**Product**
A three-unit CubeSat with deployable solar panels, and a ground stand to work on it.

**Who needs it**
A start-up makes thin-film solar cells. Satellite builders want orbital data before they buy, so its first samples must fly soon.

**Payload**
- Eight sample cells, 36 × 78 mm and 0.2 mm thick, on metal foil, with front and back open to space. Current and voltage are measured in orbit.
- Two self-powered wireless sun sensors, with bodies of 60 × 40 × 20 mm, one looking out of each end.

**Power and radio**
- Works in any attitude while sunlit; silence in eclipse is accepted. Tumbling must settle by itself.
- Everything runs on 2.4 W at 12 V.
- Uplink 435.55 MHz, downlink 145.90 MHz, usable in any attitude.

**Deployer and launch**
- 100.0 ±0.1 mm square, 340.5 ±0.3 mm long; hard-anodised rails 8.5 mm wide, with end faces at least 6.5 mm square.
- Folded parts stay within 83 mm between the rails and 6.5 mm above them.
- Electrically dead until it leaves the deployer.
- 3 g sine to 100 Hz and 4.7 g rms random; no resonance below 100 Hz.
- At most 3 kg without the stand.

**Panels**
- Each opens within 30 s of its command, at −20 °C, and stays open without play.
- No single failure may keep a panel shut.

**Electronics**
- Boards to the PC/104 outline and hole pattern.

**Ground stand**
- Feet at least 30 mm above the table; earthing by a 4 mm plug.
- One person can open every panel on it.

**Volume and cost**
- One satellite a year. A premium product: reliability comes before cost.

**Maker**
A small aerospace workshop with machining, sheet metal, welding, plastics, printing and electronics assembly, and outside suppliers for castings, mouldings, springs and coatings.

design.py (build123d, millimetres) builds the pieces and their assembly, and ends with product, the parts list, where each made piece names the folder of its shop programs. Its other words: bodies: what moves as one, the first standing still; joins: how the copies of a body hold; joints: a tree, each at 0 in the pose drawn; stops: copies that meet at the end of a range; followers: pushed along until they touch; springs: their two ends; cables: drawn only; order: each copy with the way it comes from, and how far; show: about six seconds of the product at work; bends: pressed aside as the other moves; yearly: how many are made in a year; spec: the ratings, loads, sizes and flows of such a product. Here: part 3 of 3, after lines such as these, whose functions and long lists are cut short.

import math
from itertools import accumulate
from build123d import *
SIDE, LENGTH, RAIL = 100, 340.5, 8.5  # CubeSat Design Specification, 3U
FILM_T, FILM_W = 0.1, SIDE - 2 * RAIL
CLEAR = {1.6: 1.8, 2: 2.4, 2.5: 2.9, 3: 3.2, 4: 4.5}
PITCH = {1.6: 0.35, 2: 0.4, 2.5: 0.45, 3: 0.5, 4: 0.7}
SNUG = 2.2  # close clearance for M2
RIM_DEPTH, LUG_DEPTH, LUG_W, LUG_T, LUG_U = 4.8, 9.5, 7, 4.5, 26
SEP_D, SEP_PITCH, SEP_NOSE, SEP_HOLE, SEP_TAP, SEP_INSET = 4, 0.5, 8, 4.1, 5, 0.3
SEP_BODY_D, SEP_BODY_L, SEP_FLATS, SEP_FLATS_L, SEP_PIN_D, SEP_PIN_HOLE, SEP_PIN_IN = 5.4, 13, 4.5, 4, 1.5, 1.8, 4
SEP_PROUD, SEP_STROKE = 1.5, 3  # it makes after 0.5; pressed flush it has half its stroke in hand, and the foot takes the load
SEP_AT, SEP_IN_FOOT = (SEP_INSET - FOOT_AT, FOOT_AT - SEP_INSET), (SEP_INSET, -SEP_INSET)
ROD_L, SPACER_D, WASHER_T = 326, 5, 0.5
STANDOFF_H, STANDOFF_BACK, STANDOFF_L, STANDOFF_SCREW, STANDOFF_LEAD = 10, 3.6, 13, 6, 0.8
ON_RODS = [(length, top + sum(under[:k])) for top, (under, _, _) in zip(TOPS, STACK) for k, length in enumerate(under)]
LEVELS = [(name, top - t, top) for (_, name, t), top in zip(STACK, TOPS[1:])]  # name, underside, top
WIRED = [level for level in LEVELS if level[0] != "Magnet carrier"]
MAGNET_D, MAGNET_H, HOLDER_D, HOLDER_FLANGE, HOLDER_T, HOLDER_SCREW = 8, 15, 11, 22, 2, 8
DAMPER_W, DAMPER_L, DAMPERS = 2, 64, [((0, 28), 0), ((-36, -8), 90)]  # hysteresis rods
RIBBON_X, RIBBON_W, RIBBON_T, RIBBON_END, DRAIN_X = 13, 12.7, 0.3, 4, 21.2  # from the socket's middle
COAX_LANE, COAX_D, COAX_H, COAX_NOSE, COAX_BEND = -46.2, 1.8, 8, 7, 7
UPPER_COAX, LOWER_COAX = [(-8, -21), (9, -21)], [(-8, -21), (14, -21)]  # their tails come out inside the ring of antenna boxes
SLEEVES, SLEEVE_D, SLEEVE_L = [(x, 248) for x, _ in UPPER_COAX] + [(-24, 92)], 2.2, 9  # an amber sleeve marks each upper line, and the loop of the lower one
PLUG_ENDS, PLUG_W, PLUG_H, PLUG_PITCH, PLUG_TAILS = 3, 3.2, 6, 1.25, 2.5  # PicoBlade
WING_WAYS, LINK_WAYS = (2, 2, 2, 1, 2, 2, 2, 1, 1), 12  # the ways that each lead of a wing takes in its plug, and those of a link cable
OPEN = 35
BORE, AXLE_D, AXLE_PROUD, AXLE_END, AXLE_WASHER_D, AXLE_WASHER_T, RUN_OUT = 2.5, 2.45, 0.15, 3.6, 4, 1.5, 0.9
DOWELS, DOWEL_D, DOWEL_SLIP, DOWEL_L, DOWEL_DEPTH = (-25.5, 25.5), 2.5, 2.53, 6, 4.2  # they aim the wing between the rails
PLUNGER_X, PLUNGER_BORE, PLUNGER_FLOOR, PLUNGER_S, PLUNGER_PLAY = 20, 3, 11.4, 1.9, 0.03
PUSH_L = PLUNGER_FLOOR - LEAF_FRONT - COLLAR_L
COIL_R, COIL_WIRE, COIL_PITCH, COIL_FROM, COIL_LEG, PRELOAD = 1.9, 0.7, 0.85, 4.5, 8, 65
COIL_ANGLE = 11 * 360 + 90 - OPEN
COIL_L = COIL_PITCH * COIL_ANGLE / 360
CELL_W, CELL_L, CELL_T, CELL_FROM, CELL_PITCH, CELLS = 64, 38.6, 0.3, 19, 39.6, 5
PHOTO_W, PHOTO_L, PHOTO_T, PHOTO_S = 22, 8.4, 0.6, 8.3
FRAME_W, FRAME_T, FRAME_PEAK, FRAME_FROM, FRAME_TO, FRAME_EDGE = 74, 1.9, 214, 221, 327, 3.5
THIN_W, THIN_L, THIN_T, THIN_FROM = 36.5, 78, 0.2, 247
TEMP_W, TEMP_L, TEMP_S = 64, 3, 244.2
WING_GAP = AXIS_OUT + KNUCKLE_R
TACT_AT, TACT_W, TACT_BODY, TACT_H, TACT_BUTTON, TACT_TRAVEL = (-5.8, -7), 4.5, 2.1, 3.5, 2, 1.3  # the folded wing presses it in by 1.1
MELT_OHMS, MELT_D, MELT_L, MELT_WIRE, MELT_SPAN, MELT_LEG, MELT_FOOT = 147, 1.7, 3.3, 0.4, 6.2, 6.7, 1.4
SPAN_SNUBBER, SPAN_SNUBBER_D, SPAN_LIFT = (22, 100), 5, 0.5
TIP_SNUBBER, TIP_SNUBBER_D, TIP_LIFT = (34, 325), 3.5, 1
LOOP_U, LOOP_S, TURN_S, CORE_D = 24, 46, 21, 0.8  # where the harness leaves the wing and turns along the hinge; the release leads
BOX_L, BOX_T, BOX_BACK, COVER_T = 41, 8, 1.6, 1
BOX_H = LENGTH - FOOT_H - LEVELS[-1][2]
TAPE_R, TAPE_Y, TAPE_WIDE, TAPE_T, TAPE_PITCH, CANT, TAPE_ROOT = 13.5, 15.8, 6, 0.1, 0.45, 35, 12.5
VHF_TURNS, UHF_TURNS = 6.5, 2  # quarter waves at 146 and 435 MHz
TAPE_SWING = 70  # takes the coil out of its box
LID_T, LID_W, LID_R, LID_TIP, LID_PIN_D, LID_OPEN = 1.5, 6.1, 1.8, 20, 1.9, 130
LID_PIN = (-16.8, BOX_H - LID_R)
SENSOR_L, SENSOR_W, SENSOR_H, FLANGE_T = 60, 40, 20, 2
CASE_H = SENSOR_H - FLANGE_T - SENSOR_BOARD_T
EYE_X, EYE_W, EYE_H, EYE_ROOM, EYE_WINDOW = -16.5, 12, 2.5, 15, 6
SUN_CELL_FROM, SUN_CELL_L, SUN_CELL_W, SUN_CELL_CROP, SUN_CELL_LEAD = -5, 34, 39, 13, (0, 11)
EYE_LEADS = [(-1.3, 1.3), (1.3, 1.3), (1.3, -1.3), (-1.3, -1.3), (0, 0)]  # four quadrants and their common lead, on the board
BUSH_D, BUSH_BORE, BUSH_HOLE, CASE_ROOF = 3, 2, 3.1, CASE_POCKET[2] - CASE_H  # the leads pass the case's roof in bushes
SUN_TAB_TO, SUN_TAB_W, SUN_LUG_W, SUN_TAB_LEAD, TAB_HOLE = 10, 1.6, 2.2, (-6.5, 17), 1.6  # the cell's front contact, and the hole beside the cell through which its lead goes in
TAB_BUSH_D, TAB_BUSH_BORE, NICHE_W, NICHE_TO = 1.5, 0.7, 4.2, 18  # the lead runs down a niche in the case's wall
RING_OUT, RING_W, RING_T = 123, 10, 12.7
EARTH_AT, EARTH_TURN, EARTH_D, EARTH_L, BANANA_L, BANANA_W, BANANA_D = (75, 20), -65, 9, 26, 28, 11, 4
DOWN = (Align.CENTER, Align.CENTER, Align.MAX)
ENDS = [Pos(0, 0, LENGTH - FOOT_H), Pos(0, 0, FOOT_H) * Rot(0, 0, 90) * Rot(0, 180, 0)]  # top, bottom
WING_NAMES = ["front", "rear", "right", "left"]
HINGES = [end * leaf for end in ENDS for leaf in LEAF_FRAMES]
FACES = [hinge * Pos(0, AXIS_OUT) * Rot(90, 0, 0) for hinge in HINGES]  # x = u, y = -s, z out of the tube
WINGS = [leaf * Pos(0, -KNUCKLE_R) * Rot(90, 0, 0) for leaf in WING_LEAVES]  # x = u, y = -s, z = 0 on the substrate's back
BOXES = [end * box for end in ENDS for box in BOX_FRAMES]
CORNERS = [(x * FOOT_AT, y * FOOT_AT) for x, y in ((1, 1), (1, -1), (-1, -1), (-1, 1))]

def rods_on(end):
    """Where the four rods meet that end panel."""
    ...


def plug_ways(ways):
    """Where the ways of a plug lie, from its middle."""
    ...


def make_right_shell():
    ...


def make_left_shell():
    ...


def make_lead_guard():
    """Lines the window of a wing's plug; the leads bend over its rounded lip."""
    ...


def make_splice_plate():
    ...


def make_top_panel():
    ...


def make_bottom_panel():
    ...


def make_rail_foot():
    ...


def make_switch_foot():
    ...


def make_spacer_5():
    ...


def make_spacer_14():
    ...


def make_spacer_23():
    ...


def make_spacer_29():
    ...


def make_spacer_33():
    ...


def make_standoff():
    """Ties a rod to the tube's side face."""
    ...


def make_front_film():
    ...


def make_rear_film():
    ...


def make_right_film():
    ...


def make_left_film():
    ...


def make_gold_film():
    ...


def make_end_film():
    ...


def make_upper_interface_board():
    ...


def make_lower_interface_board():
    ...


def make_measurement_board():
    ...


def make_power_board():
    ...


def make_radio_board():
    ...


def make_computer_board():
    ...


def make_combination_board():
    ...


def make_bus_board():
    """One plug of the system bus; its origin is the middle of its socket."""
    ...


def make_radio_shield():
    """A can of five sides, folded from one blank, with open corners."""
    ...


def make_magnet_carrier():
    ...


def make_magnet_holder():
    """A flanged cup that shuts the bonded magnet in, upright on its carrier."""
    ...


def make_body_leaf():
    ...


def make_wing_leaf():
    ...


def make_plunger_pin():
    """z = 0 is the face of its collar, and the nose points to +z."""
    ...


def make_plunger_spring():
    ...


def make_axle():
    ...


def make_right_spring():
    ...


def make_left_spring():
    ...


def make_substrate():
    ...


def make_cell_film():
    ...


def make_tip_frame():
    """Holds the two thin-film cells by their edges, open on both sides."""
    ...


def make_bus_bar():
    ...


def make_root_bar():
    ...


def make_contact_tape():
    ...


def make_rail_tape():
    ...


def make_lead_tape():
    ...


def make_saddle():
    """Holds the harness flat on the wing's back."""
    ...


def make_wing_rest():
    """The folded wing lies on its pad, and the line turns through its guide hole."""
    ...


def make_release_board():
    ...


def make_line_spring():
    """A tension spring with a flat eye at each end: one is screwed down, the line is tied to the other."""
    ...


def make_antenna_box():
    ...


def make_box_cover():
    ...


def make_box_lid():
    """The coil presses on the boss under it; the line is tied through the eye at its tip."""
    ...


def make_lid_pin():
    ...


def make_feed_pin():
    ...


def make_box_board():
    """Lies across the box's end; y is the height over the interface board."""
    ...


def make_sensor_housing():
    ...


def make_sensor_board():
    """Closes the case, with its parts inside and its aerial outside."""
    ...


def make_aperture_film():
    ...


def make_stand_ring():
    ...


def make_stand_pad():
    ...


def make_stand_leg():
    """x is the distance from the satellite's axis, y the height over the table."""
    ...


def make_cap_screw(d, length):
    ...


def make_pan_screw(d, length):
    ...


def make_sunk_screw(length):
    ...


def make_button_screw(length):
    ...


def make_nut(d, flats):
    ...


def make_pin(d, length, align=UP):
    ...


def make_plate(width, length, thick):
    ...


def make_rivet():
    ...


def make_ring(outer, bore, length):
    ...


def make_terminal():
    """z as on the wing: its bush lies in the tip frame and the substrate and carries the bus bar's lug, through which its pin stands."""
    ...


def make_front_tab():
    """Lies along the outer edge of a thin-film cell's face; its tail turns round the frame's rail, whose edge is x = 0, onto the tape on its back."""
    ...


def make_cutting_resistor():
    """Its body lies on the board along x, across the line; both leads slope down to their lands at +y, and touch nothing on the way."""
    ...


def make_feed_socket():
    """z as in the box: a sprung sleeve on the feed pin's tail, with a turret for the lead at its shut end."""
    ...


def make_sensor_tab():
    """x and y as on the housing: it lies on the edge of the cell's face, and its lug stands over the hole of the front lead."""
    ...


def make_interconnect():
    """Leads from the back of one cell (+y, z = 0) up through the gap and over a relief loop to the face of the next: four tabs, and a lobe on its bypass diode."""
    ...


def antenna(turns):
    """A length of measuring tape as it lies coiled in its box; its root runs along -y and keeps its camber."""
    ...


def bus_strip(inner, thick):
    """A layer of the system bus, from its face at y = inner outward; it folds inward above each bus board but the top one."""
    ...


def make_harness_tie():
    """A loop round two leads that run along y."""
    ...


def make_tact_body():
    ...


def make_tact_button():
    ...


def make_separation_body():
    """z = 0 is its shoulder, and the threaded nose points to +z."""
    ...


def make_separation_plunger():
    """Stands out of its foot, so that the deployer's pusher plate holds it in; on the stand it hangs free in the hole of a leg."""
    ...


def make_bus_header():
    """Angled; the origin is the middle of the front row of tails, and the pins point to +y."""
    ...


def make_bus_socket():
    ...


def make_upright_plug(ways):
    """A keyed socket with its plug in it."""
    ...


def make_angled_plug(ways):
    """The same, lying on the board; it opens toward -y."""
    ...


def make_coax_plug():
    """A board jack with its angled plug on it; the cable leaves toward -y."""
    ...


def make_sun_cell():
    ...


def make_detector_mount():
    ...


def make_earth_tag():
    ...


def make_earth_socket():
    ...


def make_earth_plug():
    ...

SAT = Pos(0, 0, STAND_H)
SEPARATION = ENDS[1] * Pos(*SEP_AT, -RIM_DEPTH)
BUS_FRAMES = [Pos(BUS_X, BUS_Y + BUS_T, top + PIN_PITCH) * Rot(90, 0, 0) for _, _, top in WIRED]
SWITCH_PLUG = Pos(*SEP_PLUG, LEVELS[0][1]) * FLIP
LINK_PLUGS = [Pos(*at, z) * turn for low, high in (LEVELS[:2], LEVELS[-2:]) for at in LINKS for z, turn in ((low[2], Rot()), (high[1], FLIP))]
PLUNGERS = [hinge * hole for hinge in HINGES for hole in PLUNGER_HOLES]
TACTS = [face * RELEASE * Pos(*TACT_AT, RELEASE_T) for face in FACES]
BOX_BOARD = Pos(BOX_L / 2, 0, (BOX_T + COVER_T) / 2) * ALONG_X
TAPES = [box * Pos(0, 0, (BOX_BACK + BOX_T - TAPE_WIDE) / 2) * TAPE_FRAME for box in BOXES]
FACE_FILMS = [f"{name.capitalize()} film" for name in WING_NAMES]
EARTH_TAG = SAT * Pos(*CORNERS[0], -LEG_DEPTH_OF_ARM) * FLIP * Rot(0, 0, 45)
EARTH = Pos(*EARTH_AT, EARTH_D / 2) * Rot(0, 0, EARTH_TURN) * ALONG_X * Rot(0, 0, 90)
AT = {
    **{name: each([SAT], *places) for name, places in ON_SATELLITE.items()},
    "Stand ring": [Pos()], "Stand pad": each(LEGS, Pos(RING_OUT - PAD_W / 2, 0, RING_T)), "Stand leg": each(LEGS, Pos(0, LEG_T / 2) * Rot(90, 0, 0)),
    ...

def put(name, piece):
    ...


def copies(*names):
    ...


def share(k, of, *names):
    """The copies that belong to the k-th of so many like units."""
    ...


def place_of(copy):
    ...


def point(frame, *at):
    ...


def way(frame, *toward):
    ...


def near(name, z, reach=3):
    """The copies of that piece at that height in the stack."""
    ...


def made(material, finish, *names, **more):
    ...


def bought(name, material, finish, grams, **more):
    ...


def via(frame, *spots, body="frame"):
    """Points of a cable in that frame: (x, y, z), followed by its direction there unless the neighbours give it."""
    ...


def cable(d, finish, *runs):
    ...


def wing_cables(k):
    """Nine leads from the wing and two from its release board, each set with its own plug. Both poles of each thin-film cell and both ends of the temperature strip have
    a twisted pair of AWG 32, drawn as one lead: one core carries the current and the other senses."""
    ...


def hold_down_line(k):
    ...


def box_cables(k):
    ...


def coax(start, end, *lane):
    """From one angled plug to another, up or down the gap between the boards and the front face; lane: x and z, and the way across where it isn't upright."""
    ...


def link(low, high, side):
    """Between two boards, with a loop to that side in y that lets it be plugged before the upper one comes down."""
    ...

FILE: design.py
def other_cables():
    links = [link(low, high, side) for low, high, side in zip(LINK_PLUGS[::2], LINK_PLUGS[1::2], (-1, 1, -1, 1))]
    poles = ((SUN_CELL_LEAD, FLANGE_T), (SUN_TAB_LEAD, FLANGE_T + CELL_T + FILM_T))  # the back of a sun sensor's cell, and the lug of its front tab
    sensors = [cable(0.6, "#d86068 plastic", via(end, (*at, z), (*at, -CASE_H))) for end in ENDS for at, z in poles]
    sensors += [cable(0.5, "#d86068 plastic", via(end, *[(EYE_X + spread * x, spread * y, z, 0, 0, -1) for spread, z in ((0.3, FLANGE_T - EYE_H), (0.3, CASE_ROOF - 1), (1, -CASE_H))]))
                for end in ENDS for x, y in EYE_LEADS]
    switch = [cable(CORE_D, "#d86068 plastic", via(SEPARATION, (gap, 0, -SEP_BODY_L, 0, 0, -1)),
                    via(SWITCH_PLUG, (gap + 0.5, -18.5, PLUG_H + 6, 1, 0.5, 0), (gap + 3.5, -11.5, PLUG_H + 6, 0, 1, 0), (gap + 1.5, -4, PLUG_H + 5, -0.4, 1, -0.3), (gap, 0, PLUG_H, 0, 0, -1)))
              for gap in plug_ways(2)]
    switch.append(cable(0.5, "tin", via(BUS_FRAMES[0], (DRAIN_X - 5, 0, -RIBBON_T - FILM_T - 0.25, 1, 0, 0), (DRAIN_X - 1.5, 0, -RIBBON_T - FILM_T - 0.25, 1, 0, 0), (DRAIN_X, 0, -0.25, 1, 0, 0.3))))  # earths the copper tape
    table = SAT.inverse()
    earth = cable(2, "#e0c818 plastic", via(table * EARTH_TAG, (9, 0, 0.4, 1, 0, 0.3)), via(table * EARTH, (0, 0, 0, 0, 0, 1)))
    bench = cable(3, "black rubber", via(table * EARTH, (0, 0, EARTH_L + BANANA_L, 0, 0, 1)), via(table, (109, -50, RING_T + 1.8, 0.5, -0.87, 0), (135, -96, 1.5, 0.5, -0.87, 0), (150, -123, 1.5)))
    left, right, loop = [[(x, z - SLEEVE_L / 2), (x, z + SLEEVE_L / 2)] for x, z in SLEEVES]
    return [coax(0, 7, (UPPER_COAX[1][0], 185), *right), coax(2, 6, *left), coax(1, 4, (5, 115, -6), *loop[::-1]), coax(3, 5, (35, 160), (35, 95)), *links, *sensors, *switch, earth, bench]


def fit(names, toward=(0, 0, 1), travel=20):
    """One step a copy, each coming from that side of its own frame."""
    return [{"put": [copy], "from": way(place_of(copy), *toward), "travel": travel} for copy in names]


def unit(name, steps):
    return [{"group": name, "steps": steps}]


def bring(name, frame, toward=(0, 0, 1), travel=60):
    return [{"put": [f"@{name}"], "from": way(frame, *toward), "travel": travel}]


def both(*names):
    return [{"put": list(names), "from": way(place_of(names[0]), 0, 0, -1), "travel": 25}]


def cutters(n):
    """The two cutting resistors of the n-th release: four wings, then eight boxes."""
    return share(n, len(FACES) + len(BOXES), "Cutting resistor")


def box_steps(k):
    """A box is screwed on from under its board, so the tube comes off to change one."""
    board = unit(f"box board {k + 1}", fit(share(k, 8, "Box board") + cutters(len(FACES) + k))) + bring(f"box board {k + 1}", BOXES[k] * BOX_BOARD, travel=20)
    return unit(f"box {k + 1}", fit(share(k, 8, "Antenna box", "Lid pin", "Box lid", "Feed pin")) + [{"put": [copies("VHF antenna", "UHF antenna")[k]], "in_place": "wound"}]
                + fit(share(k, 8, "Box cover", "Cover screw")) + board + fit(share(k, 8, "Board screw")))


def level_parts(level):
    """The board of that level with what is soldered to it."""
    name, under, top = level
    return near(name, under) + [copy for kind in ("Bus header", "Radio shield", "Coax plug", "Harness plug", "Wing plug", "Release plug", "Lead plug") for copy in near(kind, (under + top) / 2)]


def level_steps(n):
    name, _, top = LEVELS[n]
    steps = fit(level_parts(LEVELS[n]))
    if name == "Magnet carrier":
        steps += fit(copies("Hysteresis rod", "Magnet", "Magnet holder", "Holder screw", "Holder nut"))
    for k in {0: range(4, 8), len(LEVELS) - 1: range(4)}.get(n, ()):
        steps += bring(f"box {k + 1}", BOXES[k], (0, 1, 0)) + fit(share(k, 8, "Mount screw")) + fit(share(k, 8, "Feed socket"), (0, 0, -1), 6)
    return unit(f"level {n + 1}", steps)


def stack_steps():
    rungs = [(z, [{"put": near("Standoff", z + length / 2) if length == STANDOFF_H else near(f"Spacer {length}", z), "from": [0, 0, 1], "travel": LENGTH - z}]) for length, z in ON_RODS]
    rungs += [(z, level_steps(n) + bring(f"level {n + 1}", Pos(), travel=LENGTH - z + BOX_H)) for n, (_, z, _) in enumerate(LEVELS)]
    return [step for _, steps in sorted(rungs, key=lambda rung: rung[0]) for step in steps]


def panel_steps(k):
    feet = slice(k * len(CORNERS), (k + 1) * len(CORNERS))
    return fit(share(k, 2, "Dowel") + copies("Rail foot")[feet] + copies("Foot screw")[feet])


def sensor_steps(k):
    steps = (fit(share(k, 2, "Sensor housing", "Cell bush", "Tab bush", "Detector bush")) + [{"put": share(k, 2, "Sun detector", "Detector window"), "from": way(ENDS[k], 0, 0, 1), "travel": 20}]
             + fit(share(k, 2, "Aperture film", "Sensor cell", "Sensor tab")) + fit(share(k, 2, "Sensor board"), (0, 0, -1)) + fit(share(k, 2, "Case screw")))
    return unit(f"sun sensor {k + 1}", steps) + bring(f"sun sensor {k + 1}", ENDS[k]) + fit(share(k, 2, "Sensor screw"))

def hold_down_steps(k):
    board = fit(share(k, 4, "Release board") + cutters(k)) + [{"put": share(k, 4, "Wing switch", "Switch button"), "from": way(FACES[k], 0, 0, 1), "travel": 10}]
    return (unit(f"release {k + 1}", board) + bring(f"release {k + 1}", FACES[k])
            + fit(share(k, 4, "Release screw", "Wing rest", "Rest screw", "Line spring", "Anchor screw", "Lead guard")))


def cell_string(k):
    """From the root of that wing to its tip."""
    first, last = share(k, 4, "Root bar", "Bus bar")
    return [first, *[copy for step in zip(share(k, 4, "Interconnect"), share(k, 4, "Solar cell") + [last]) for copy in step]]


def wing_steps(k):
    """The wing leaf winds both springs by its open grooves as it is pushed home. A wing is plugged in while its window is still clear, and then screwed to its leaf."""
    hinge = (fit(share(k, 4, "Body leaf", "Plunger spring", "Plunger pin")) + fit(share(k, 4, "Right spring", "Left spring"), (0, 1, 0))
             + [{"put": share(k, 4, "Wing leaf"), "from": way(HINGES[k], 0, -1, 0), "travel": 20}] + fit(share(k, 4, "Axle"), travel=70) + fit(share(k, 4, "Axle washer", "Axle nut")))
    screws = share(k, 4, "Wing screw")
    wing = (fit(share(k, 4, "Substrate", "Cell film") + cell_string(k)[::-1] + share(k, 4, "Photocell", "Saddle", "Span snubber"))
            + fit(share(k, 4, "Tip frame", "Terminal", "Rail tape", "Lead tape", "Harness tie"), (0, 0, -1))
            + fit(screws[2:] + share(k, 4, "Tip snubber", "Thin-film cell", "Temperature strip")) + fit(share(k, 4, "Front tab"), (1, 0, 0)) + fit(share(k, 4, "Contact tape")))
    return (unit(f"hinge {k + 1}", hinge) + bring(f"hinge {k + 1}", HINGES[k]) + fit(share(k, 4, "Leaf screw"))
            + unit(f"wing {k + 1}", wing) + bring(f"wing {k + 1}", WINGS[k]) + fit(screws[:2]))


def spring_ends(k, name, hand):
    frame = AT[name][k]
    tip = Vector(COIL_R, COIL_LEG, hand * COIL_L).rotate(Axis.Z, COIL_ANGLE)
    return {"copy": f"{name}-{k + 1}", "from": ["frame", point(frame, COIL_R, -COIL_LEG, 0)], "to": [f"{WING_NAMES[k]} wing", point(frame, *tip)]}


def joint(name, kind, frame, axis, limits, **more):
    return {"name": name, "type": kind, "on": "frame", "moves": name, "at": point(SAT * frame, 0, 0, 0), "axis": way(frame, *axis), "range": limits, **more}


def string_joins(k):
    """Each interconnect of that wing with the back of one neighbour and the face of the next: five cells in series."""
    chain = cell_string(k)
    return [[a, b, "solder"] for a, b in zip(chain, chain[1:])] + [[f"Terminal-{k + 1}", chain[-1], "solder"]]


def joined(how, names, onto):
    """Each copy of these pieces with the copy of the other piece that carries it."""
    return [[copy, base, how] for k, base in enumerate(copies(onto)) for copy in share(k, len(AT[onto]), *names)]


if __name__ == "__main__":
    assembly = Compound(children=[
        *put("Right shell", make_right_shell()),  # Right shell
        *put("Left shell", make_left_shell()),  # Left shell
        *put("Splice plate", make_splice_plate()),  # Splice plate
        *put("Rivet", make_rivet()),  # Rivet
        *put("Tube screw", make_sunk_screw(6)),  # Tube screw
        *put("Lead guard", make_lead_guard()),  # Lead guard
        *put("Top panel", make_top_panel()),  # Top panel
        *put("Bottom panel", make_bottom_panel()),  # Bottom panel
        *put("Rail foot", make_rail_foot()),  # Rail foot
        *put("Foot screw", make_cap_screw(2.5, 8)),  # Foot screw
        *put("Switch foot", make_switch_foot()),  # Switch foot
        *put("Separation switch", make_separation_body()),  # Separation switch
        *put("Separation plunger", make_separation_plunger()),  # Separation plunger
        *put("Front film", make_front_film()),  # Front film
        *put("Rear film", make_rear_film()),  # Rear film
        *put("Right film", make_right_film()),  # Right film
        *put("Left film", make_left_film()),  # Left film
        *put("End film", make_end_film()),  # End film
        *put("Gold film", make_gold_film()),  # Gold film
        *put("Stack rod", make_pin(3, ROD_L, DOWN)),  # Stack rod
        *put("Stack washer", make_ring(7, CLEAR[3], WASHER_T)),  # Stack washer
        *put("Stack nut", make_nut(3, 5.5)),  # Stack nut
        *put("Standoff", make_standoff()),  # Standoff
        *put("Spacer 5", make_spacer_5()),  # Spacer 5
        *put("Spacer 14", make_spacer_14()),  # Spacer 14
        *put("Spacer 23", make_spacer_23()),  # Spacer 23
        *put("Spacer 29", make_spacer_29()),  # Spacer 29
        *put("Spacer 33", make_spacer_33()),  # Spacer 33
        *put("Lower interface board", make_lower_interface_board()),  # Lower interface board
        *put("Measurement board", make_measurement_board()),  # Measurement board
        *put("Power board", make_power_board()),  # Power board
        *put("Radio board", make_radio_board()),  # Radio board
        *put("Magnet carrier", make_magnet_carrier()),  # Magnet carrier
        *put("Computer board", make_computer_board()),  # Computer board
        *put("Combination board", make_combination_board()),  # Combination board
        *put("Upper interface board", make_upper_interface_board()),  # Upper interface board
        *put("Radio shield", make_radio_shield()),  # Radio shield
        *put("Coax plug", make_coax_plug()),  # Coax plug
        *put("Coax sleeve", make_ring(SLEEVE_D, COAX_D, SLEEVE_L)),  # Coax sleeve
        *put("Wing plug", make_angled_plug(sum(WING_WAYS))),  # Wing plug
        *put("Release plug", make_angled_plug(2)),  # Release plug
        *put("Harness plug", make_upright_plug(LINK_WAYS)),  # Harness plug
        *put("Lead plug", make_upright_plug(2)),  # Lead plug
        *put("Magnet", make_pin(MAGNET_D, MAGNET_H)),  # Magnet
        *put("Magnet holder", make_magnet_holder()),  # Magnet holder
        *put("Holder screw", make_cap_screw(2.5, 8)),  # Holder screw
        *put("Holder nut", make_nut(2.5, 5)),  # Holder nut
        *put("Hysteresis rod", make_plate(DAMPER_L, DAMPER_W, DAMPER_W)),  # Hysteresis rod
        *put("Bus header", make_bus_header()),  # Bus header
        *put("Bus board", make_bus_board()),  # Bus board
        *put("Bus socket", make_bus_socket()),  # Bus socket
        *put("Bus cable", bus_strip(0, RIBBON_T)),  # Bus cable
        *put("Copper tape", bus_strip(RIBBON_T, FILM_T)),  # Copper tape
        *put("Body leaf", make_body_leaf()),  # Body leaf
        *put("Wing leaf", make_wing_leaf()),  # Wing leaf
        *put("Axle", make_axle()),  # Axle
        *put("Axle washer", make_ring(AXLE_WASHER_D, SNUG, AXLE_WASHER_T)),  # Axle washer
        *put("Axle nut", make_nut(2, 4)),  # Axle nut
        *put("Plunger spring", make_plunger_spring()),  # Plunger spring
        *put("Plunger pin", make_plunger_pin()),  # Plunger pin
        *put("Dowel", make_pin(DOWEL_D, DOWEL_L)),  # Dowel
        *put("Leaf screw", make_cap_screw(2.5, 8)),  # Leaf screw
        *put("Right spring", make_right_spring()),  # Right spring
        *put("Left spring", make_left_spring()),  # Left spring
        *put("Substrate", make_substrate()),  # Substrate
        *put("Cell film", make_cell_film()),  # Cell film
        *put("Tip frame", make_tip_frame()),  # Tip frame
        *put("Wing screw", make_sunk_screw(4)),  # Wing screw
        *put("Solar cell", make_plate(CELL_W, CELL_L, CELL_T)),  # Solar cell
        *put("Interconnect", make_interconnect()),  # Interconnect
        *put("Root bar", make_root_bar()),  # Root bar
        *put("Bus bar", make_bus_bar()),  # Bus bar
        *put("Terminal", make_terminal()),  # Terminal
        *put("Photocell", make_plate(PHOTO_W, PHOTO_L, PHOTO_T)),  # Photocell
        *put("Thin-film cell", make_plate(THIN_W - 0.2, THIN_L, THIN_T)),  # Thin-film cell
        *put("Front tab", make_front_tab()),  # Front tab
        *put("Temperature strip", make_plate(TEMP_W, TEMP_L, FILM_T)),  # Temperature strip
        *put("Contact tape", make_contact_tape()),  # Contact tape
        *put("Rail tape", make_rail_tape()),  # Rail tape
        *put("Lead tape", make_lead_tape()),  # Lead tape
        *put("Saddle", make_saddle()),  # Saddle
        *put("Span snubber", make_pin(SPAN_SNUBBER_D, WING_GAP - FILM_T + SPAN_LIFT)),  # Span snubber
        *put("Tip snubber", make_pin(TIP_SNUBBER_D, WING_GAP - FILM_T - FRAME_T + TIP_LIFT)),  # Tip snubber
        *put("Harness tie", make_harness_tie()),  # Harness tie
        *put("Wing rest", make_wing_rest()),  # Wing rest
        *put("Rest screw", make_pan_screw(1.6, 3)),  # Rest screw
        *put("Release board", make_release_board()),  # Release board
        *put("Release screw", make_cap_screw(1.6, 2.5)),  # Release screw
        *put("Wing switch", make_tact_body()),  # Wing switch
        *put("Switch button", make_tact_button()),  # Switch button
        *put("Cutting resistor", make_cutting_resistor()),  # Cutting resistor
        *put("Line spring", make_line_spring()),  # Line spring
        *put("Anchor screw", make_cap_screw(1.6, 2)),  # Anchor screw
        *put("Antenna box", make_antenna_box()),  # Antenna box
        *put("Box cover", make_box_cover()),  # Box cover
        *put("Box lid", make_box_lid()),  # Box lid
        *put("Lid pin", make_lid_pin()),  # Lid pin
        *put("Feed pin", make_feed_pin()),  # Feed pin
        *put("Feed socket", make_feed_socket()),  # Feed socket
        *put("VHF antenna", antenna(VHF_TURNS)),  # VHF antenna
        *put("UHF antenna", antenna(UHF_TURNS)),  # UHF antenna
        *put("Box board", make_box_board()),  # Box board
        *put("Cover screw", make_pan_screw(1.6, 5)),  # Cover screw
        *put("Board screw", make_pan_screw(1.6, 4)),  # Board screw
        *put("Mount screw", make_pan_screw(2, 6)),  # Mount screw
        *put("Sensor housing", make_sensor_housing()),  # Sensor housing
        *put("Sensor board", make_sensor_board()),  # Sensor board
        *put("Case screw", make_pan_screw(2, 5)),  # Case screw
        *put("Sensor screw", make_sunk_screw(5)),  # Sensor screw
        *put("Sensor cell", make_sun_cell()),  # Sensor cell
        *put("Sensor tab", make_sensor_tab()),  # Sensor tab
        *put("Sun detector", make_detector_mount()),  # Sun detector
        *put("Detector window", make_plate(EYE_WINDOW, EYE_WINDOW, 0.5)),  # Detector window
        *put("Aperture film", make_aperture_film()),  # Aperture film
        *put("Cell bush", make_ring(BUSH_D, BUSH_BORE, FLANGE_T - CASE_ROOF)),  # Cell bush
        *put("Tab bush", make_ring(TAB_BUSH_D, TAB_BUSH_BORE, FLANGE_T + CELL_T - CASE_ROOF)),  # Tab bush
        *put("Detector bush", make_ring(BUSH_D, BUSH_BORE, FLANGE_T - EYE_H - CASE_ROOF)),  # Detector bush
        *put("Stand ring", make_stand_ring()),  # Stand ring
        *put("Stand pad", make_stand_pad()),  # Stand pad
        *put("Stand leg", make_stand_leg()),  # Stand leg
        *put("Pad screw", make_button_screw(16)),  # Pad screw
        *put("Leg screw", make_cap_screw(2.5, 12)),  # Leg screw
        *put("Earth tag", make_earth_tag()),  # Earth tag
        *put("Earth socket", make_earth_socket()),  # Earth socket
        *put("Earth plug", make_earth_plug()),  # Earth plug
    ])

WING_BODIES = [f"{name} wing" for name in WING_NAMES]
LOCKS = [f"{name} lock {n}" for name in WING_NAMES for n in (1, 2)]
BUTTONS = [f"{name} switch" for name in WING_NAMES]
LIDS = [f"lid {k + 1}" for k in range(len(BOXES))]
ANTENNAS = [f"antenna {k + 1}" for k in range(len(BOXES))]
TAPE_COPIES = copies("VHF antenna", "UHF antenna")
SHELLS, PANELS = copies("Right shell", "Left shell"), copies("Top panel", "Bottom panel")
UNDER_WINGS = ((0, 1), (0, 1), (0,), (1,))  # the shells that make each wing's face
TACT_NAME = "long-stroke tactile switch 4.5 x 4.5 x 3.5, surface mount, makes at 0.4 of 1.3 mm, 12 V 50 mA, 1 N"
SEP_NAME, EYE_NAME = "plunger switch with shoulder and M4 x 0.5 nose, normally open, makes at 0.5 of 3 mm, 1 N, 24 V 1 A", "quadrant photodiode with aperture window, 90 x 90 degrees"
RAIL_GREY, FOOT_GREY, MIRROR, BRONZE, PALE, AMBER = "#55585e aluminium", "#8a8d92 aluminium", "chrome", "#b89a4e bronze", "#dcdcd6 aluminium", "#a8801c plastic"

product = {
    "name": "3U CubeSat on its ground stand",
    "yearly": 1,
    "pieces": {
        **made("aluminium 5052-H32", RAIL_GREY, "Right shell", "Left shell"),
        **made("aluminium 5052-H32", "aluminium", "Splice plate"),
        **made("aluminium 5052-H32", "#94805c aluminium", "Tip frame"),
        **made("aluminium 5052-H32", PALE, "Stand ring", "Stand pad", "Stand leg"),
        **made("aluminium 6061-T6", "aluminium", "Top panel", "Standoff", "Magnet holder", "Wing rest", *[f"Spacer {size}" for size in (5, 14, 23, 29, 33)]),
        **made("aluminium 6061-T6", "aluminium", "Bottom panel",
               threads=[{"male": False, "d": 3, "pitch": PITCH[3], "from": [x, y, 0], "to": [x, y, -RIM_DEPTH]} for x, y in rods_on(ENDS[1])]),
        **made("aluminium 6061-T6", FOOT_GREY, "Rail foot"),
        **made("aluminium 6061-T6", FOOT_GREY, "Switch foot",
               threads=[{"male": False, "d": SEP_D, "pitch": SEP_PITCH, "from": [*SEP_IN_FOOT, 0], "to": [*SEP_IN_FOOT, SEP_TAP]}]),
        **made("aluminium 6061-T6", "#d8cfa8 aluminium", "Sensor housing"),
        **made("PET", MIRROR, *FACE_FILMS, "End film"),  # cut from film that is sold metallised and self-adhesive
        **made("PET", AMBER, "Gold film", "Aperture film", "Contact tape", "Rail tape", "Lead tape"),
        **made("FR4", "green", "Lower interface board", "Upper interface board", "Measurement board", "Power board", "Radio board", "Combination board",
               "Bus board", "Release board", "Box board", "Sensor board"),
        **made("FR4", "blue", "Computer board"),
        **made("phenolic laminate", "#b8a838 plastic", "Magnet carrier"),
        **made("aluminium 5052-H32", "#1c1c1e aluminium", "Substrate"),
        **made("PET", "#1c1c1e plastic", "Cell film"),
        **made("nickel silver", "nickel silver", "Radio shield"),
        **made("copper", "silver", "Root bar", "Bus bar"),
        **made("phosphor bronze", BRONZE, "Body leaf", "Wing leaf"),
        **made("stainless steel 304", "stainless steel", "Axle", "Plunger spring"),
        **made("stainless steel 303", "stainless steel", "Lid pin", "Plunger pin"),
        **made("brass C360", "gold", "Feed pin"),
        **made("stainless spring steel 301", "stainless steel", "Line spring", flexible=True),
        **made("spring steel", "steel", "Right spring", "Left spring", flexible=True),
        **made("PA12", "black plastic", "Saddle", "Lead guard"),
        **made("acetal (POM)", "#e2dcc8 plastic", "Antenna box"),
        **made("acetal (POM)", "#9aa4b0 plastic", "Box lid"),
        **made("PC", "clear", "Box cover"),
        **{name: {"bought": size, "finish": "stainless steel"} for name, size in {
            "Tube screw": "ISO10642 M2x6", "Sensor screw": "ISO10642 M2x5", "Foot screw": "ISO4762 M2.5x8", "Leaf screw": "ISO4762 M2.5x8", "Holder screw": "ISO4762 M2.5x8",
            "Leg screw": "ISO4762 M2.5x12", "Release screw": "ISO4762 M1.6x2.5", "Anchor screw": "ISO4762 M1.6x2", "Rest screw": "ISO7045 M1.6x3", "Wing screw": "ISO10642 M2x4",
            "Board screw": "ISO7045 M1.6x4", "Cover screw": "ISO7045 M1.6x5", "Case screw": "ISO7045 M2x5", "Mount screw": "ISO7045 M2x6", "Pad screw": "ISO7380 M4x16",
            "Stack rod": f"ROD M3x{ROD_L}", "Stack washer": "ISO7089 M3", "Stack nut": "ISO4032 M3", "Holder nut": "ISO4032 M2.5", "Axle nut": "ISO4032 M2",
            "Dowel": f"ISO2338 {DOWEL_D}x{DOWEL_L}"}.items()},
        "Rivet": bought("countersunk solid rivet 2 x 5, aluminium", "aluminium", "aluminium", 0.04, set=True),
        "Axle washer": bought("spacer washer 2.2 x 4 x 1.5, stainless", "stainless steel", "stainless steel", 0.1),
        "Cell bush": bought("silicone sleeve 3 x 2, cut to length", "silicone", "white rubber", 0.03),
        "Tab bush": bought("silicone sleeve 1.5 x 0.7, cut to length", "silicone", "white rubber", 0.01),
        "Detector bush": bought("silicone sleeve 3 x 2, cut to length", "silicone", "white rubber", 0.02),
        "Terminal": bought("ceramic feed-through terminal, 2.5 mm bush, 1 mm pin", "ceramic", "white plastic", 0.1),
        "Separation switch": bought(SEP_NAME, "stainless steel", "stainless steel", 2.2,
                                    threads=[{"male": True, "d": SEP_D, "pitch": SEP_PITCH, "from": [0, 0, SEP_NOSE], "to": [0, 0, 1]}]),
        "Separation plunger": bought(SEP_NAME, "stainless steel", "stainless steel", 0.12),
        "VHF antenna": bought("cambered steel measuring tape 6 x 0.1, cut to 506", "spring steel", "#d8c838 paint", 2.4, flexible=True),
        "UHF antenna": bought("cambered steel measuring tape 6 x 0.1, cut to 177", "spring steel", "#d8c838 paint", 0.8, flexible=True),
        "Interconnect": bought("solar cell interconnect with relief loop, silver-plated Kovar foil 0.025, as sold with the cell", "steel", "silver", 0.04, flexible=True),
        "Copper tape": bought("self-adhesive copper foil tape 12.7 x 0.035, cut to length", "copper", "copper", 1.4, flexible=True),
        "Wing switch": bought(TACT_NAME, "plastic", "stainless steel", 0.09),
        "Switch button": bought(TACT_NAME, "plastic", "black plastic", 0.01),
        "Cutting resistor": bought(f"metal-film resistor {MELT_OHMS} ohm, axial 0204, copper-clad steel leads 0.4, 0.5 W", "ceramic", "#b87858 paint", 0.04),
        "Feed socket": bought("pin receptacle for 1 mm pins, with solder turret, gold-plated", "brass", "gold", 0.07),
        "Coax plug": bought("MMCX board jack with right-angle plug, 50 ohm", "brass", "gold", 2.2),
        "Coax sleeve": bought("heat-shrink marker sleeve 2.4, cut to length", "plastic", AMBER, 0.015),
        "Harness plug": bought("PicoBlade header with plug, 12 ways, 1.25 mm, 1 A", "plastic", "#e8e0c8 plastic", 0.5),
        "Lead plug": bought("PicoBlade header with plug, 2 ways, 1.25 mm, 1 A", "plastic", "#e8e0c8 plastic", 0.1),
        "Wing plug": bought("PicoBlade right-angle header with plug, 15 ways, 1.25 mm, 1 A", "plastic", "#e8e0c8 plastic", 0.6),
        "Release plug": bought("PicoBlade right-angle header with plug, 2 ways, 1.25 mm, 1 A", "plastic", "#e8e0c8 plastic", 0.1),
        "Bus header": bought("right-angle pin header 2 x 5, 2.54 mm, 3 A", "plastic", "black plastic", 1),
        "Bus socket": bought("pin socket 2 x 5, 2.54 mm, 3 A", "plastic", "black plastic", 0.9),
        "Bus cable": bought("aramid flat cable, 10 ways, 1.27 mm, 1.5 A", "plastic", "#e6dcb8 plastic", 4, flexible=True),
        "Magnet": bought("AlNiCo 5 rod magnet 8 x 15", "steel", "steel", 5.5),
        "Hysteresis rod": bought("soft nickel-iron rod 2 x 2 x 64, annealed", "steel", "steel", 2.1),
        "Solar cell": bought("triple-junction GaAs solar cell with cover glass, 64 x 38.6, 2.3 V 0.38 A", "glass", "#0c0d14 plastic", 2.6),
        "Thin-film cell": bought("CIGS thin-film solar cell on titanium foil, 36 x 78, 0.5 V 0.6 A", "titanium", "#3a4650 plastic", 0.9),
        "Photocell": bought("silicon reference photocell 22 x 8.4 with screened lead, 0.5 V 50 mA", "glass", "#14182a plastic", 0.3),
        "Front tab": bought("front contact tab, silvered copper foil 0.05, its tail backed with polyimide, as sold with the cell", "copper", "silver", 0.05, flexible=True),
        "Temperature strip": bought("titanium resistance strip 64 x 3 x 0.025 on polyimide, 0.38 ohm, with plated ends", "titanium", "#c8c8c4 steel", 0.04),
        "Span snubber": bought("silicone cord 5, 70 Shore A, cut to length", "silicone", "black rubber", 0.09),
        "Tip snubber": bought("silicone cord 3.5, 70 Shore A, cut to length", "silicone", "black rubber", 0.03),
        "Sensor cell": bought("GaAs solar cell with cover glass, 34 x 39, cropped corner, 2.3 V 0.19 A", "glass", "#0c0d14 plastic", 1.3),
        "Sensor tab": bought("silver contact tab 1.6 wide with solder lug, as sold with the cell", "copper", "silver", 0.03),
        "Harness tie": bought("braided lacing tape 2.8 mm, knotted", "plastic", "black plastic", 0.01),
        "Sun detector": bought(EYE_NAME, "ceramic", "#c0a040 plastic", 1.1),
        "Detector window": bought(EYE_NAME, "glass", "#14141c plastic", 0.07),
        "Earth tag": bought("solder tag M2.5, tinned brass", "brass", "tin", 0.15),
        "Earth socket": bought("4 mm in-line banana socket, insulated", "plastic", "#e0c818 plastic", 4),
        "Earth plug": bought("4 mm banana plug, insulated", "plastic", "black plastic", 6),
    },
    "bodies": {
        "frame": SHELLS,
        **{name: share(k, 4, "Wing leaf", "Substrate", "Cell film", "Tip frame", "Wing screw", "Solar cell", "Interconnect", "Root bar", "Bus bar", "Terminal", "Photocell", "Thin-film cell",
                       "Front tab", "Temperature strip", "Contact tape", "Rail tape", "Lead tape", "Saddle", "Harness tie", "Span snubber", "Tip snubber") for k, name in enumerate(WING_BODIES)},
        **{name: [copy] for name, copy in zip(LOCKS + BUTTONS + LIDS + ANTENNAS + ["separation"], copies("Plunger pin", "Switch button", "Box lid") + TAPE_COPIES + ["Separation plunger-1"])},
    },
    "joins": [
        *joined("glue", ["Cell film", "Saddle", "Harness tie", "Span snubber"], "Substrate"), *joined("glue", ["Solar cell", "Root bar", "Bus bar", "Photocell"], "Cell film"), *[join for k in range(4) for join in string_joins(k)],
        *joined("glue", ["Thin-film cell", "Temperature strip", "Terminal", "Rail tape", "Lead tape", "Tip snubber"], "Tip frame"), *joined("solder", ["Sensor tab"], "Sensor cell"),
        *joined("glue", ["Front tab"], "Thin-film cell"), *[[tape, tab, "glue"] for tape, tab in zip(copies("Contact tape"), copies("Front tab")[1::2])],
        *[[part, SHELLS[side], "glue"] for k, sides in enumerate(UNDER_WINGS) for part in (f"{FACE_FILMS[k]}-1", f"Lead guard-{k + 1}") for side in sides],
        ["Gold film-1", "Front film-1", "glue"], *[[film, panel, "glue"] for film, panel in zip(copies("End film"), PANELS)],
        *joined("glue", ["Sensor cell", "Sun detector", "Aperture film", "Cell bush", "Tab bush", "Detector bush"], "Sensor housing"), *joined("glue", ["Hysteresis rod", "Magnet"], "Magnet carrier"),
        *[[part, level_parts(level)[0], "solder"] for level in WIRED for part in level_parts(level)[1:]],
        *joined("solder", ["Bus socket"], "Bus board"), *joined("solder", ["Bus board"], "Bus cable"), ["Copper tape-1", "Bus cable-1", "glue"],
        *joined("press", ["Bus socket"], "Bus header"), *joined("press", ["Feed socket"], "Feed pin"), ["Earth plug-1", "Earth socket-1", "press"],  # plugged, and held by their contact springs
        *joined("solder", ["Wing switch"], "Release board"),
        *[[resistor, board, "solder"] for n, board in enumerate(copies("Release board", "Box board")) for resistor in cutters(n)],
        *[[tape, pin, "solder"] for tape, pin in zip(TAPE_COPIES, copies("Feed pin"))],
        *[[dowel, panel, "press"] for k, panel in enumerate(PANELS) for dowel in share(k, 2, "Dowel")],
        *joined("weld", ["Stand leg"], "Stand pad"),
    ],
    "joints": [
        *[joint(name, "slide", frame, (0, 0, -1), [0, PLUNGER_S]) for name, frame in zip(LOCKS, PLUNGERS)],
        *[joint(name, "hinge", HINGES[k], (-1, 0, 0), [-OPEN, 0], after={lock: PLUNGER_S for lock in LOCKS[2 * k:2 * k + 2]}, holds_by=[f"Plunger pin-{2 * k + 1}", f"Wing leaf-{k + 1}"])
          for k, name in enumerate(WING_BODIES)],
        *[joint(name, "slide", frame, (0, 0, -1), [0, TACT_TRAVEL]) for name, frame in zip(BUTTONS, TACTS)],
        *[joint(name, "hinge", box * Pos(*LID_PIN, BOX_T / 2), (0, 0, 1), [0, LID_OPEN], holds_by="load") for name, box in zip(LIDS, BOXES)],
        *[joint(name, "hinge", frame * Pos(0, 0, TAPE_WIDE / 2), (0, 0, 1), [0, TAPE_SWING], flexes=tape, after={lid: LID_OPEN})
          for name, frame, tape, lid in zip(ANTENNAS, TAPES, TAPE_COPIES, LIDS)],
        joint("separation", "slide", SEPARATION, (0, 0, -1), [0, SEP_STROKE]),
    ],
    "stops": [
        *[{"joint": name, "at": at, "between": between} for k, name in enumerate(WING_BODIES)
          for at, between in ((0, [f"Wing leaf-{k + 1}", PANELS[k // 2]]), (-OPEN, [f"Substrate-{k + 1}", f"Wing rest-{2 * k + 1}"]))],
        *[{"joint": name, "at": at, "between": [f"Plunger pin-{n + 1}", f"{leaf}-{n // 2 + 1}"]} for n, name in enumerate(LOCKS) for at, leaf in ((0, "Wing leaf"), (PLUNGER_S, "Body leaf"))],
        *[{"joint": name, "at": 0, "between": share(k, 8, "Box lid", "Antenna box")} for k, name in enumerate(LIDS)],
    ],
    "followers": [{"joint": name, "between": share(k, 4, "Switch button", "Substrate"), "toward": -1} for k, name in enumerate(BUTTONS)],
    "bends": [[snubber, base] for k, sides in enumerate(UNDER_WINGS) for snubber in share(k, 4, "Span snubber", "Tip snubber")
              for base in (f"{FACE_FILMS[k]}-1", *[SHELLS[side] for side in sides])],
    "springs": [
        *[spring_ends(k, name, hand) for k in range(4) for name, hand in (("Right spring", 1), ("Left spring", -1))],
        *[{"copy": copy, "from": ["frame", point(place_of(copy), 0, 0, 0)], "to": [lock, point(place_of(copy), 0, 0, PUSH_L)]} for copy, lock in zip(copies("Plunger spring"), LOCKS)],
    ],
    # Supply rails. There is no battery and no motor.
    #   PV1 to PV4: one string of five cells a wing, 11.4 V 0.38 A, up to 16 V when cold; wing lead, wing plug, interface board, bus pins 7 to 10, power board.
    #   +12V: four step-up converters, each halted while its string is under 9.2 V, and one step-down converter on the power board, 0.6 A; bus pin 1, return on pins 2 and 6.
    #   Each board steps down its own 3.3 V; the nine idle on 0.3 W. One radio at a time takes 1.6 W, and both are off while a release fires or a thin-film cell is swept (0.6 W): 2.3 W at most.
    #   Earth: the plated rod holes of every board, through spacers and rods to the tube; the copper tape by its drain lead.
    #   Wing releases: two 147 ohm resistors each, 12 V 0.16 A, one MOSFET each on the nearer interface board; release plug. The wing switch carries 0.6 mA to the gate of a
    #   second MOSFET, which ends the heating; the controller reads on the return lead whether that switch is shut.
    #   Box releases: two 147 ohm resistors each, 12 V 0.16 A, one MOSFET each on their interface board; the yellow lead and lead plug at each box.
    #   One release fires at a time, at 1.96 W. In vacuum a resistor passes 160 C after 4.5 s from 20 C, and after 7 s from -20 C on a bus 4 % low; after 20 s it stands at 270 C or more.
    #   A wing burns until its switch lets go, 30 s at most. A box burns for 20 s, and again at each of the next starts. The resistors are overloaded for these seconds, and renewed after a test.
    #   Thin-film cells: four wires each, 0.6 A on one pair and the voltage on the other; wing plug, link cable, measurement board, whose 0.8 V BIAS rail makes up for the leads.
    #   Antennas: feed socket and lead, phasing network on the interface board, one coaxial line to each radio.
    #   Sun sensors: each lives on its own cell, 2.3 V 0.19 A, by a lead from its back and one from its front tab, stepped up to 3.3 V; five leads from its detector; it reports by radio to the combination board.
    #   Stop: the pressed separation switch earths bus pin 5 (KILL) through its lead plug, which halts all converters; so does a plug in the test connector.
    "cables": [*[lead for k in range(4) for lead in wing_cables(k)], *[hold_down_line(k) for k in range(4)], *[lead for k in range(8) for lead in box_cables(k)], *other_cables()],
    "order": [
        *[step for k in range(8) for step in box_steps(k)],
        *unit("bus", fit(copies("Bus cable", "Copper tape"), (0, 1, 0)) + fit(copies("Bus board", "Bus socket"))),
        *unit("tube", fit(SHELLS[:1]) + fit(copies("Splice plate"), (0, 0, -1)) + fit(SHELLS[1:], (-1, 0, 0), 60) + fit(copies("Rivet"))),
        *unit("top", fit(["Top panel-1"]) + panel_steps(0)),
        *unit("satellite", [
            *fit(["Bottom panel-1"]), *panel_steps(1), *fit(["Switch foot-1"]), *both("Separation switch-1", "Separation plunger-1"), *fit(copies("Stack rod")), *stack_steps(), *fit(copies("Stack washer", "Stack nut"), travel=50),
            *bring("bus", Pos(), (0, 1, 0)), *fit(copies("Coax sleeve"), (0, -1, 0)), *bring("tube", Pos(), travel=LENGTH), *bring("top", Pos()), *fit(copies("Tube screw")),
            *fit(copies(*FACE_FILMS, "Gold film", "End film")), *sensor_steps(0), *sensor_steps(1),
            *[step for k in range(4) for step in hold_down_steps(k)], *[step for k in range(4) for step in wing_steps(k)]]),
        *fit(["Stand ring-1"]),
        *[step for k in range(4) for step in unit(f"leg {k + 1}", fit(share(k, 4, "Stand pad")) + fit(share(k, 4, "Stand leg"), (0, 1, 0))) + bring(f"leg {k + 1}", Pos())],
        *fit(copies("Pad screw")), *bring("satellite", Pos()), *fit(copies("Earth tag", "Leg screw"), travel=15), *fit(copies("Earth socket", "Earth plug")),
    ],
    "show": [
        {"move": {lock: PLUNGER_S for lock in LOCKS}, "seconds": 0.2},
        {"move": {**{name: -OPEN for name in WING_BODIES}, "separation": SEP_PROUD}, "seconds": 1.2},
        {"move": {"separation": 0}, "seconds": 0.5},
        *[{"move": {name: 0}, "seconds": 0.35} for name in WING_BODIES],
        {"move": {lock: 0 for lock in LOCKS}, "seconds": 0.2},
        {"move": {lid: LID_OPEN for lid in LIDS}, "seconds": 0.8},
        {"move": {name: TAPE_SWING for name in ANTENNAS}, "seconds": 1.5},
    ],
    "spec": {
        "grams": 2540, "volts": 12, "watts": 2.4,  # 2.2 kg for the satellite; the stand's 340 g is an estimate
        "loads": [{"joint": name, "newton_metres": 0.8} for name in WING_BODIES],  # a wing's arrival at its stop; no wing is a handle
    },
}
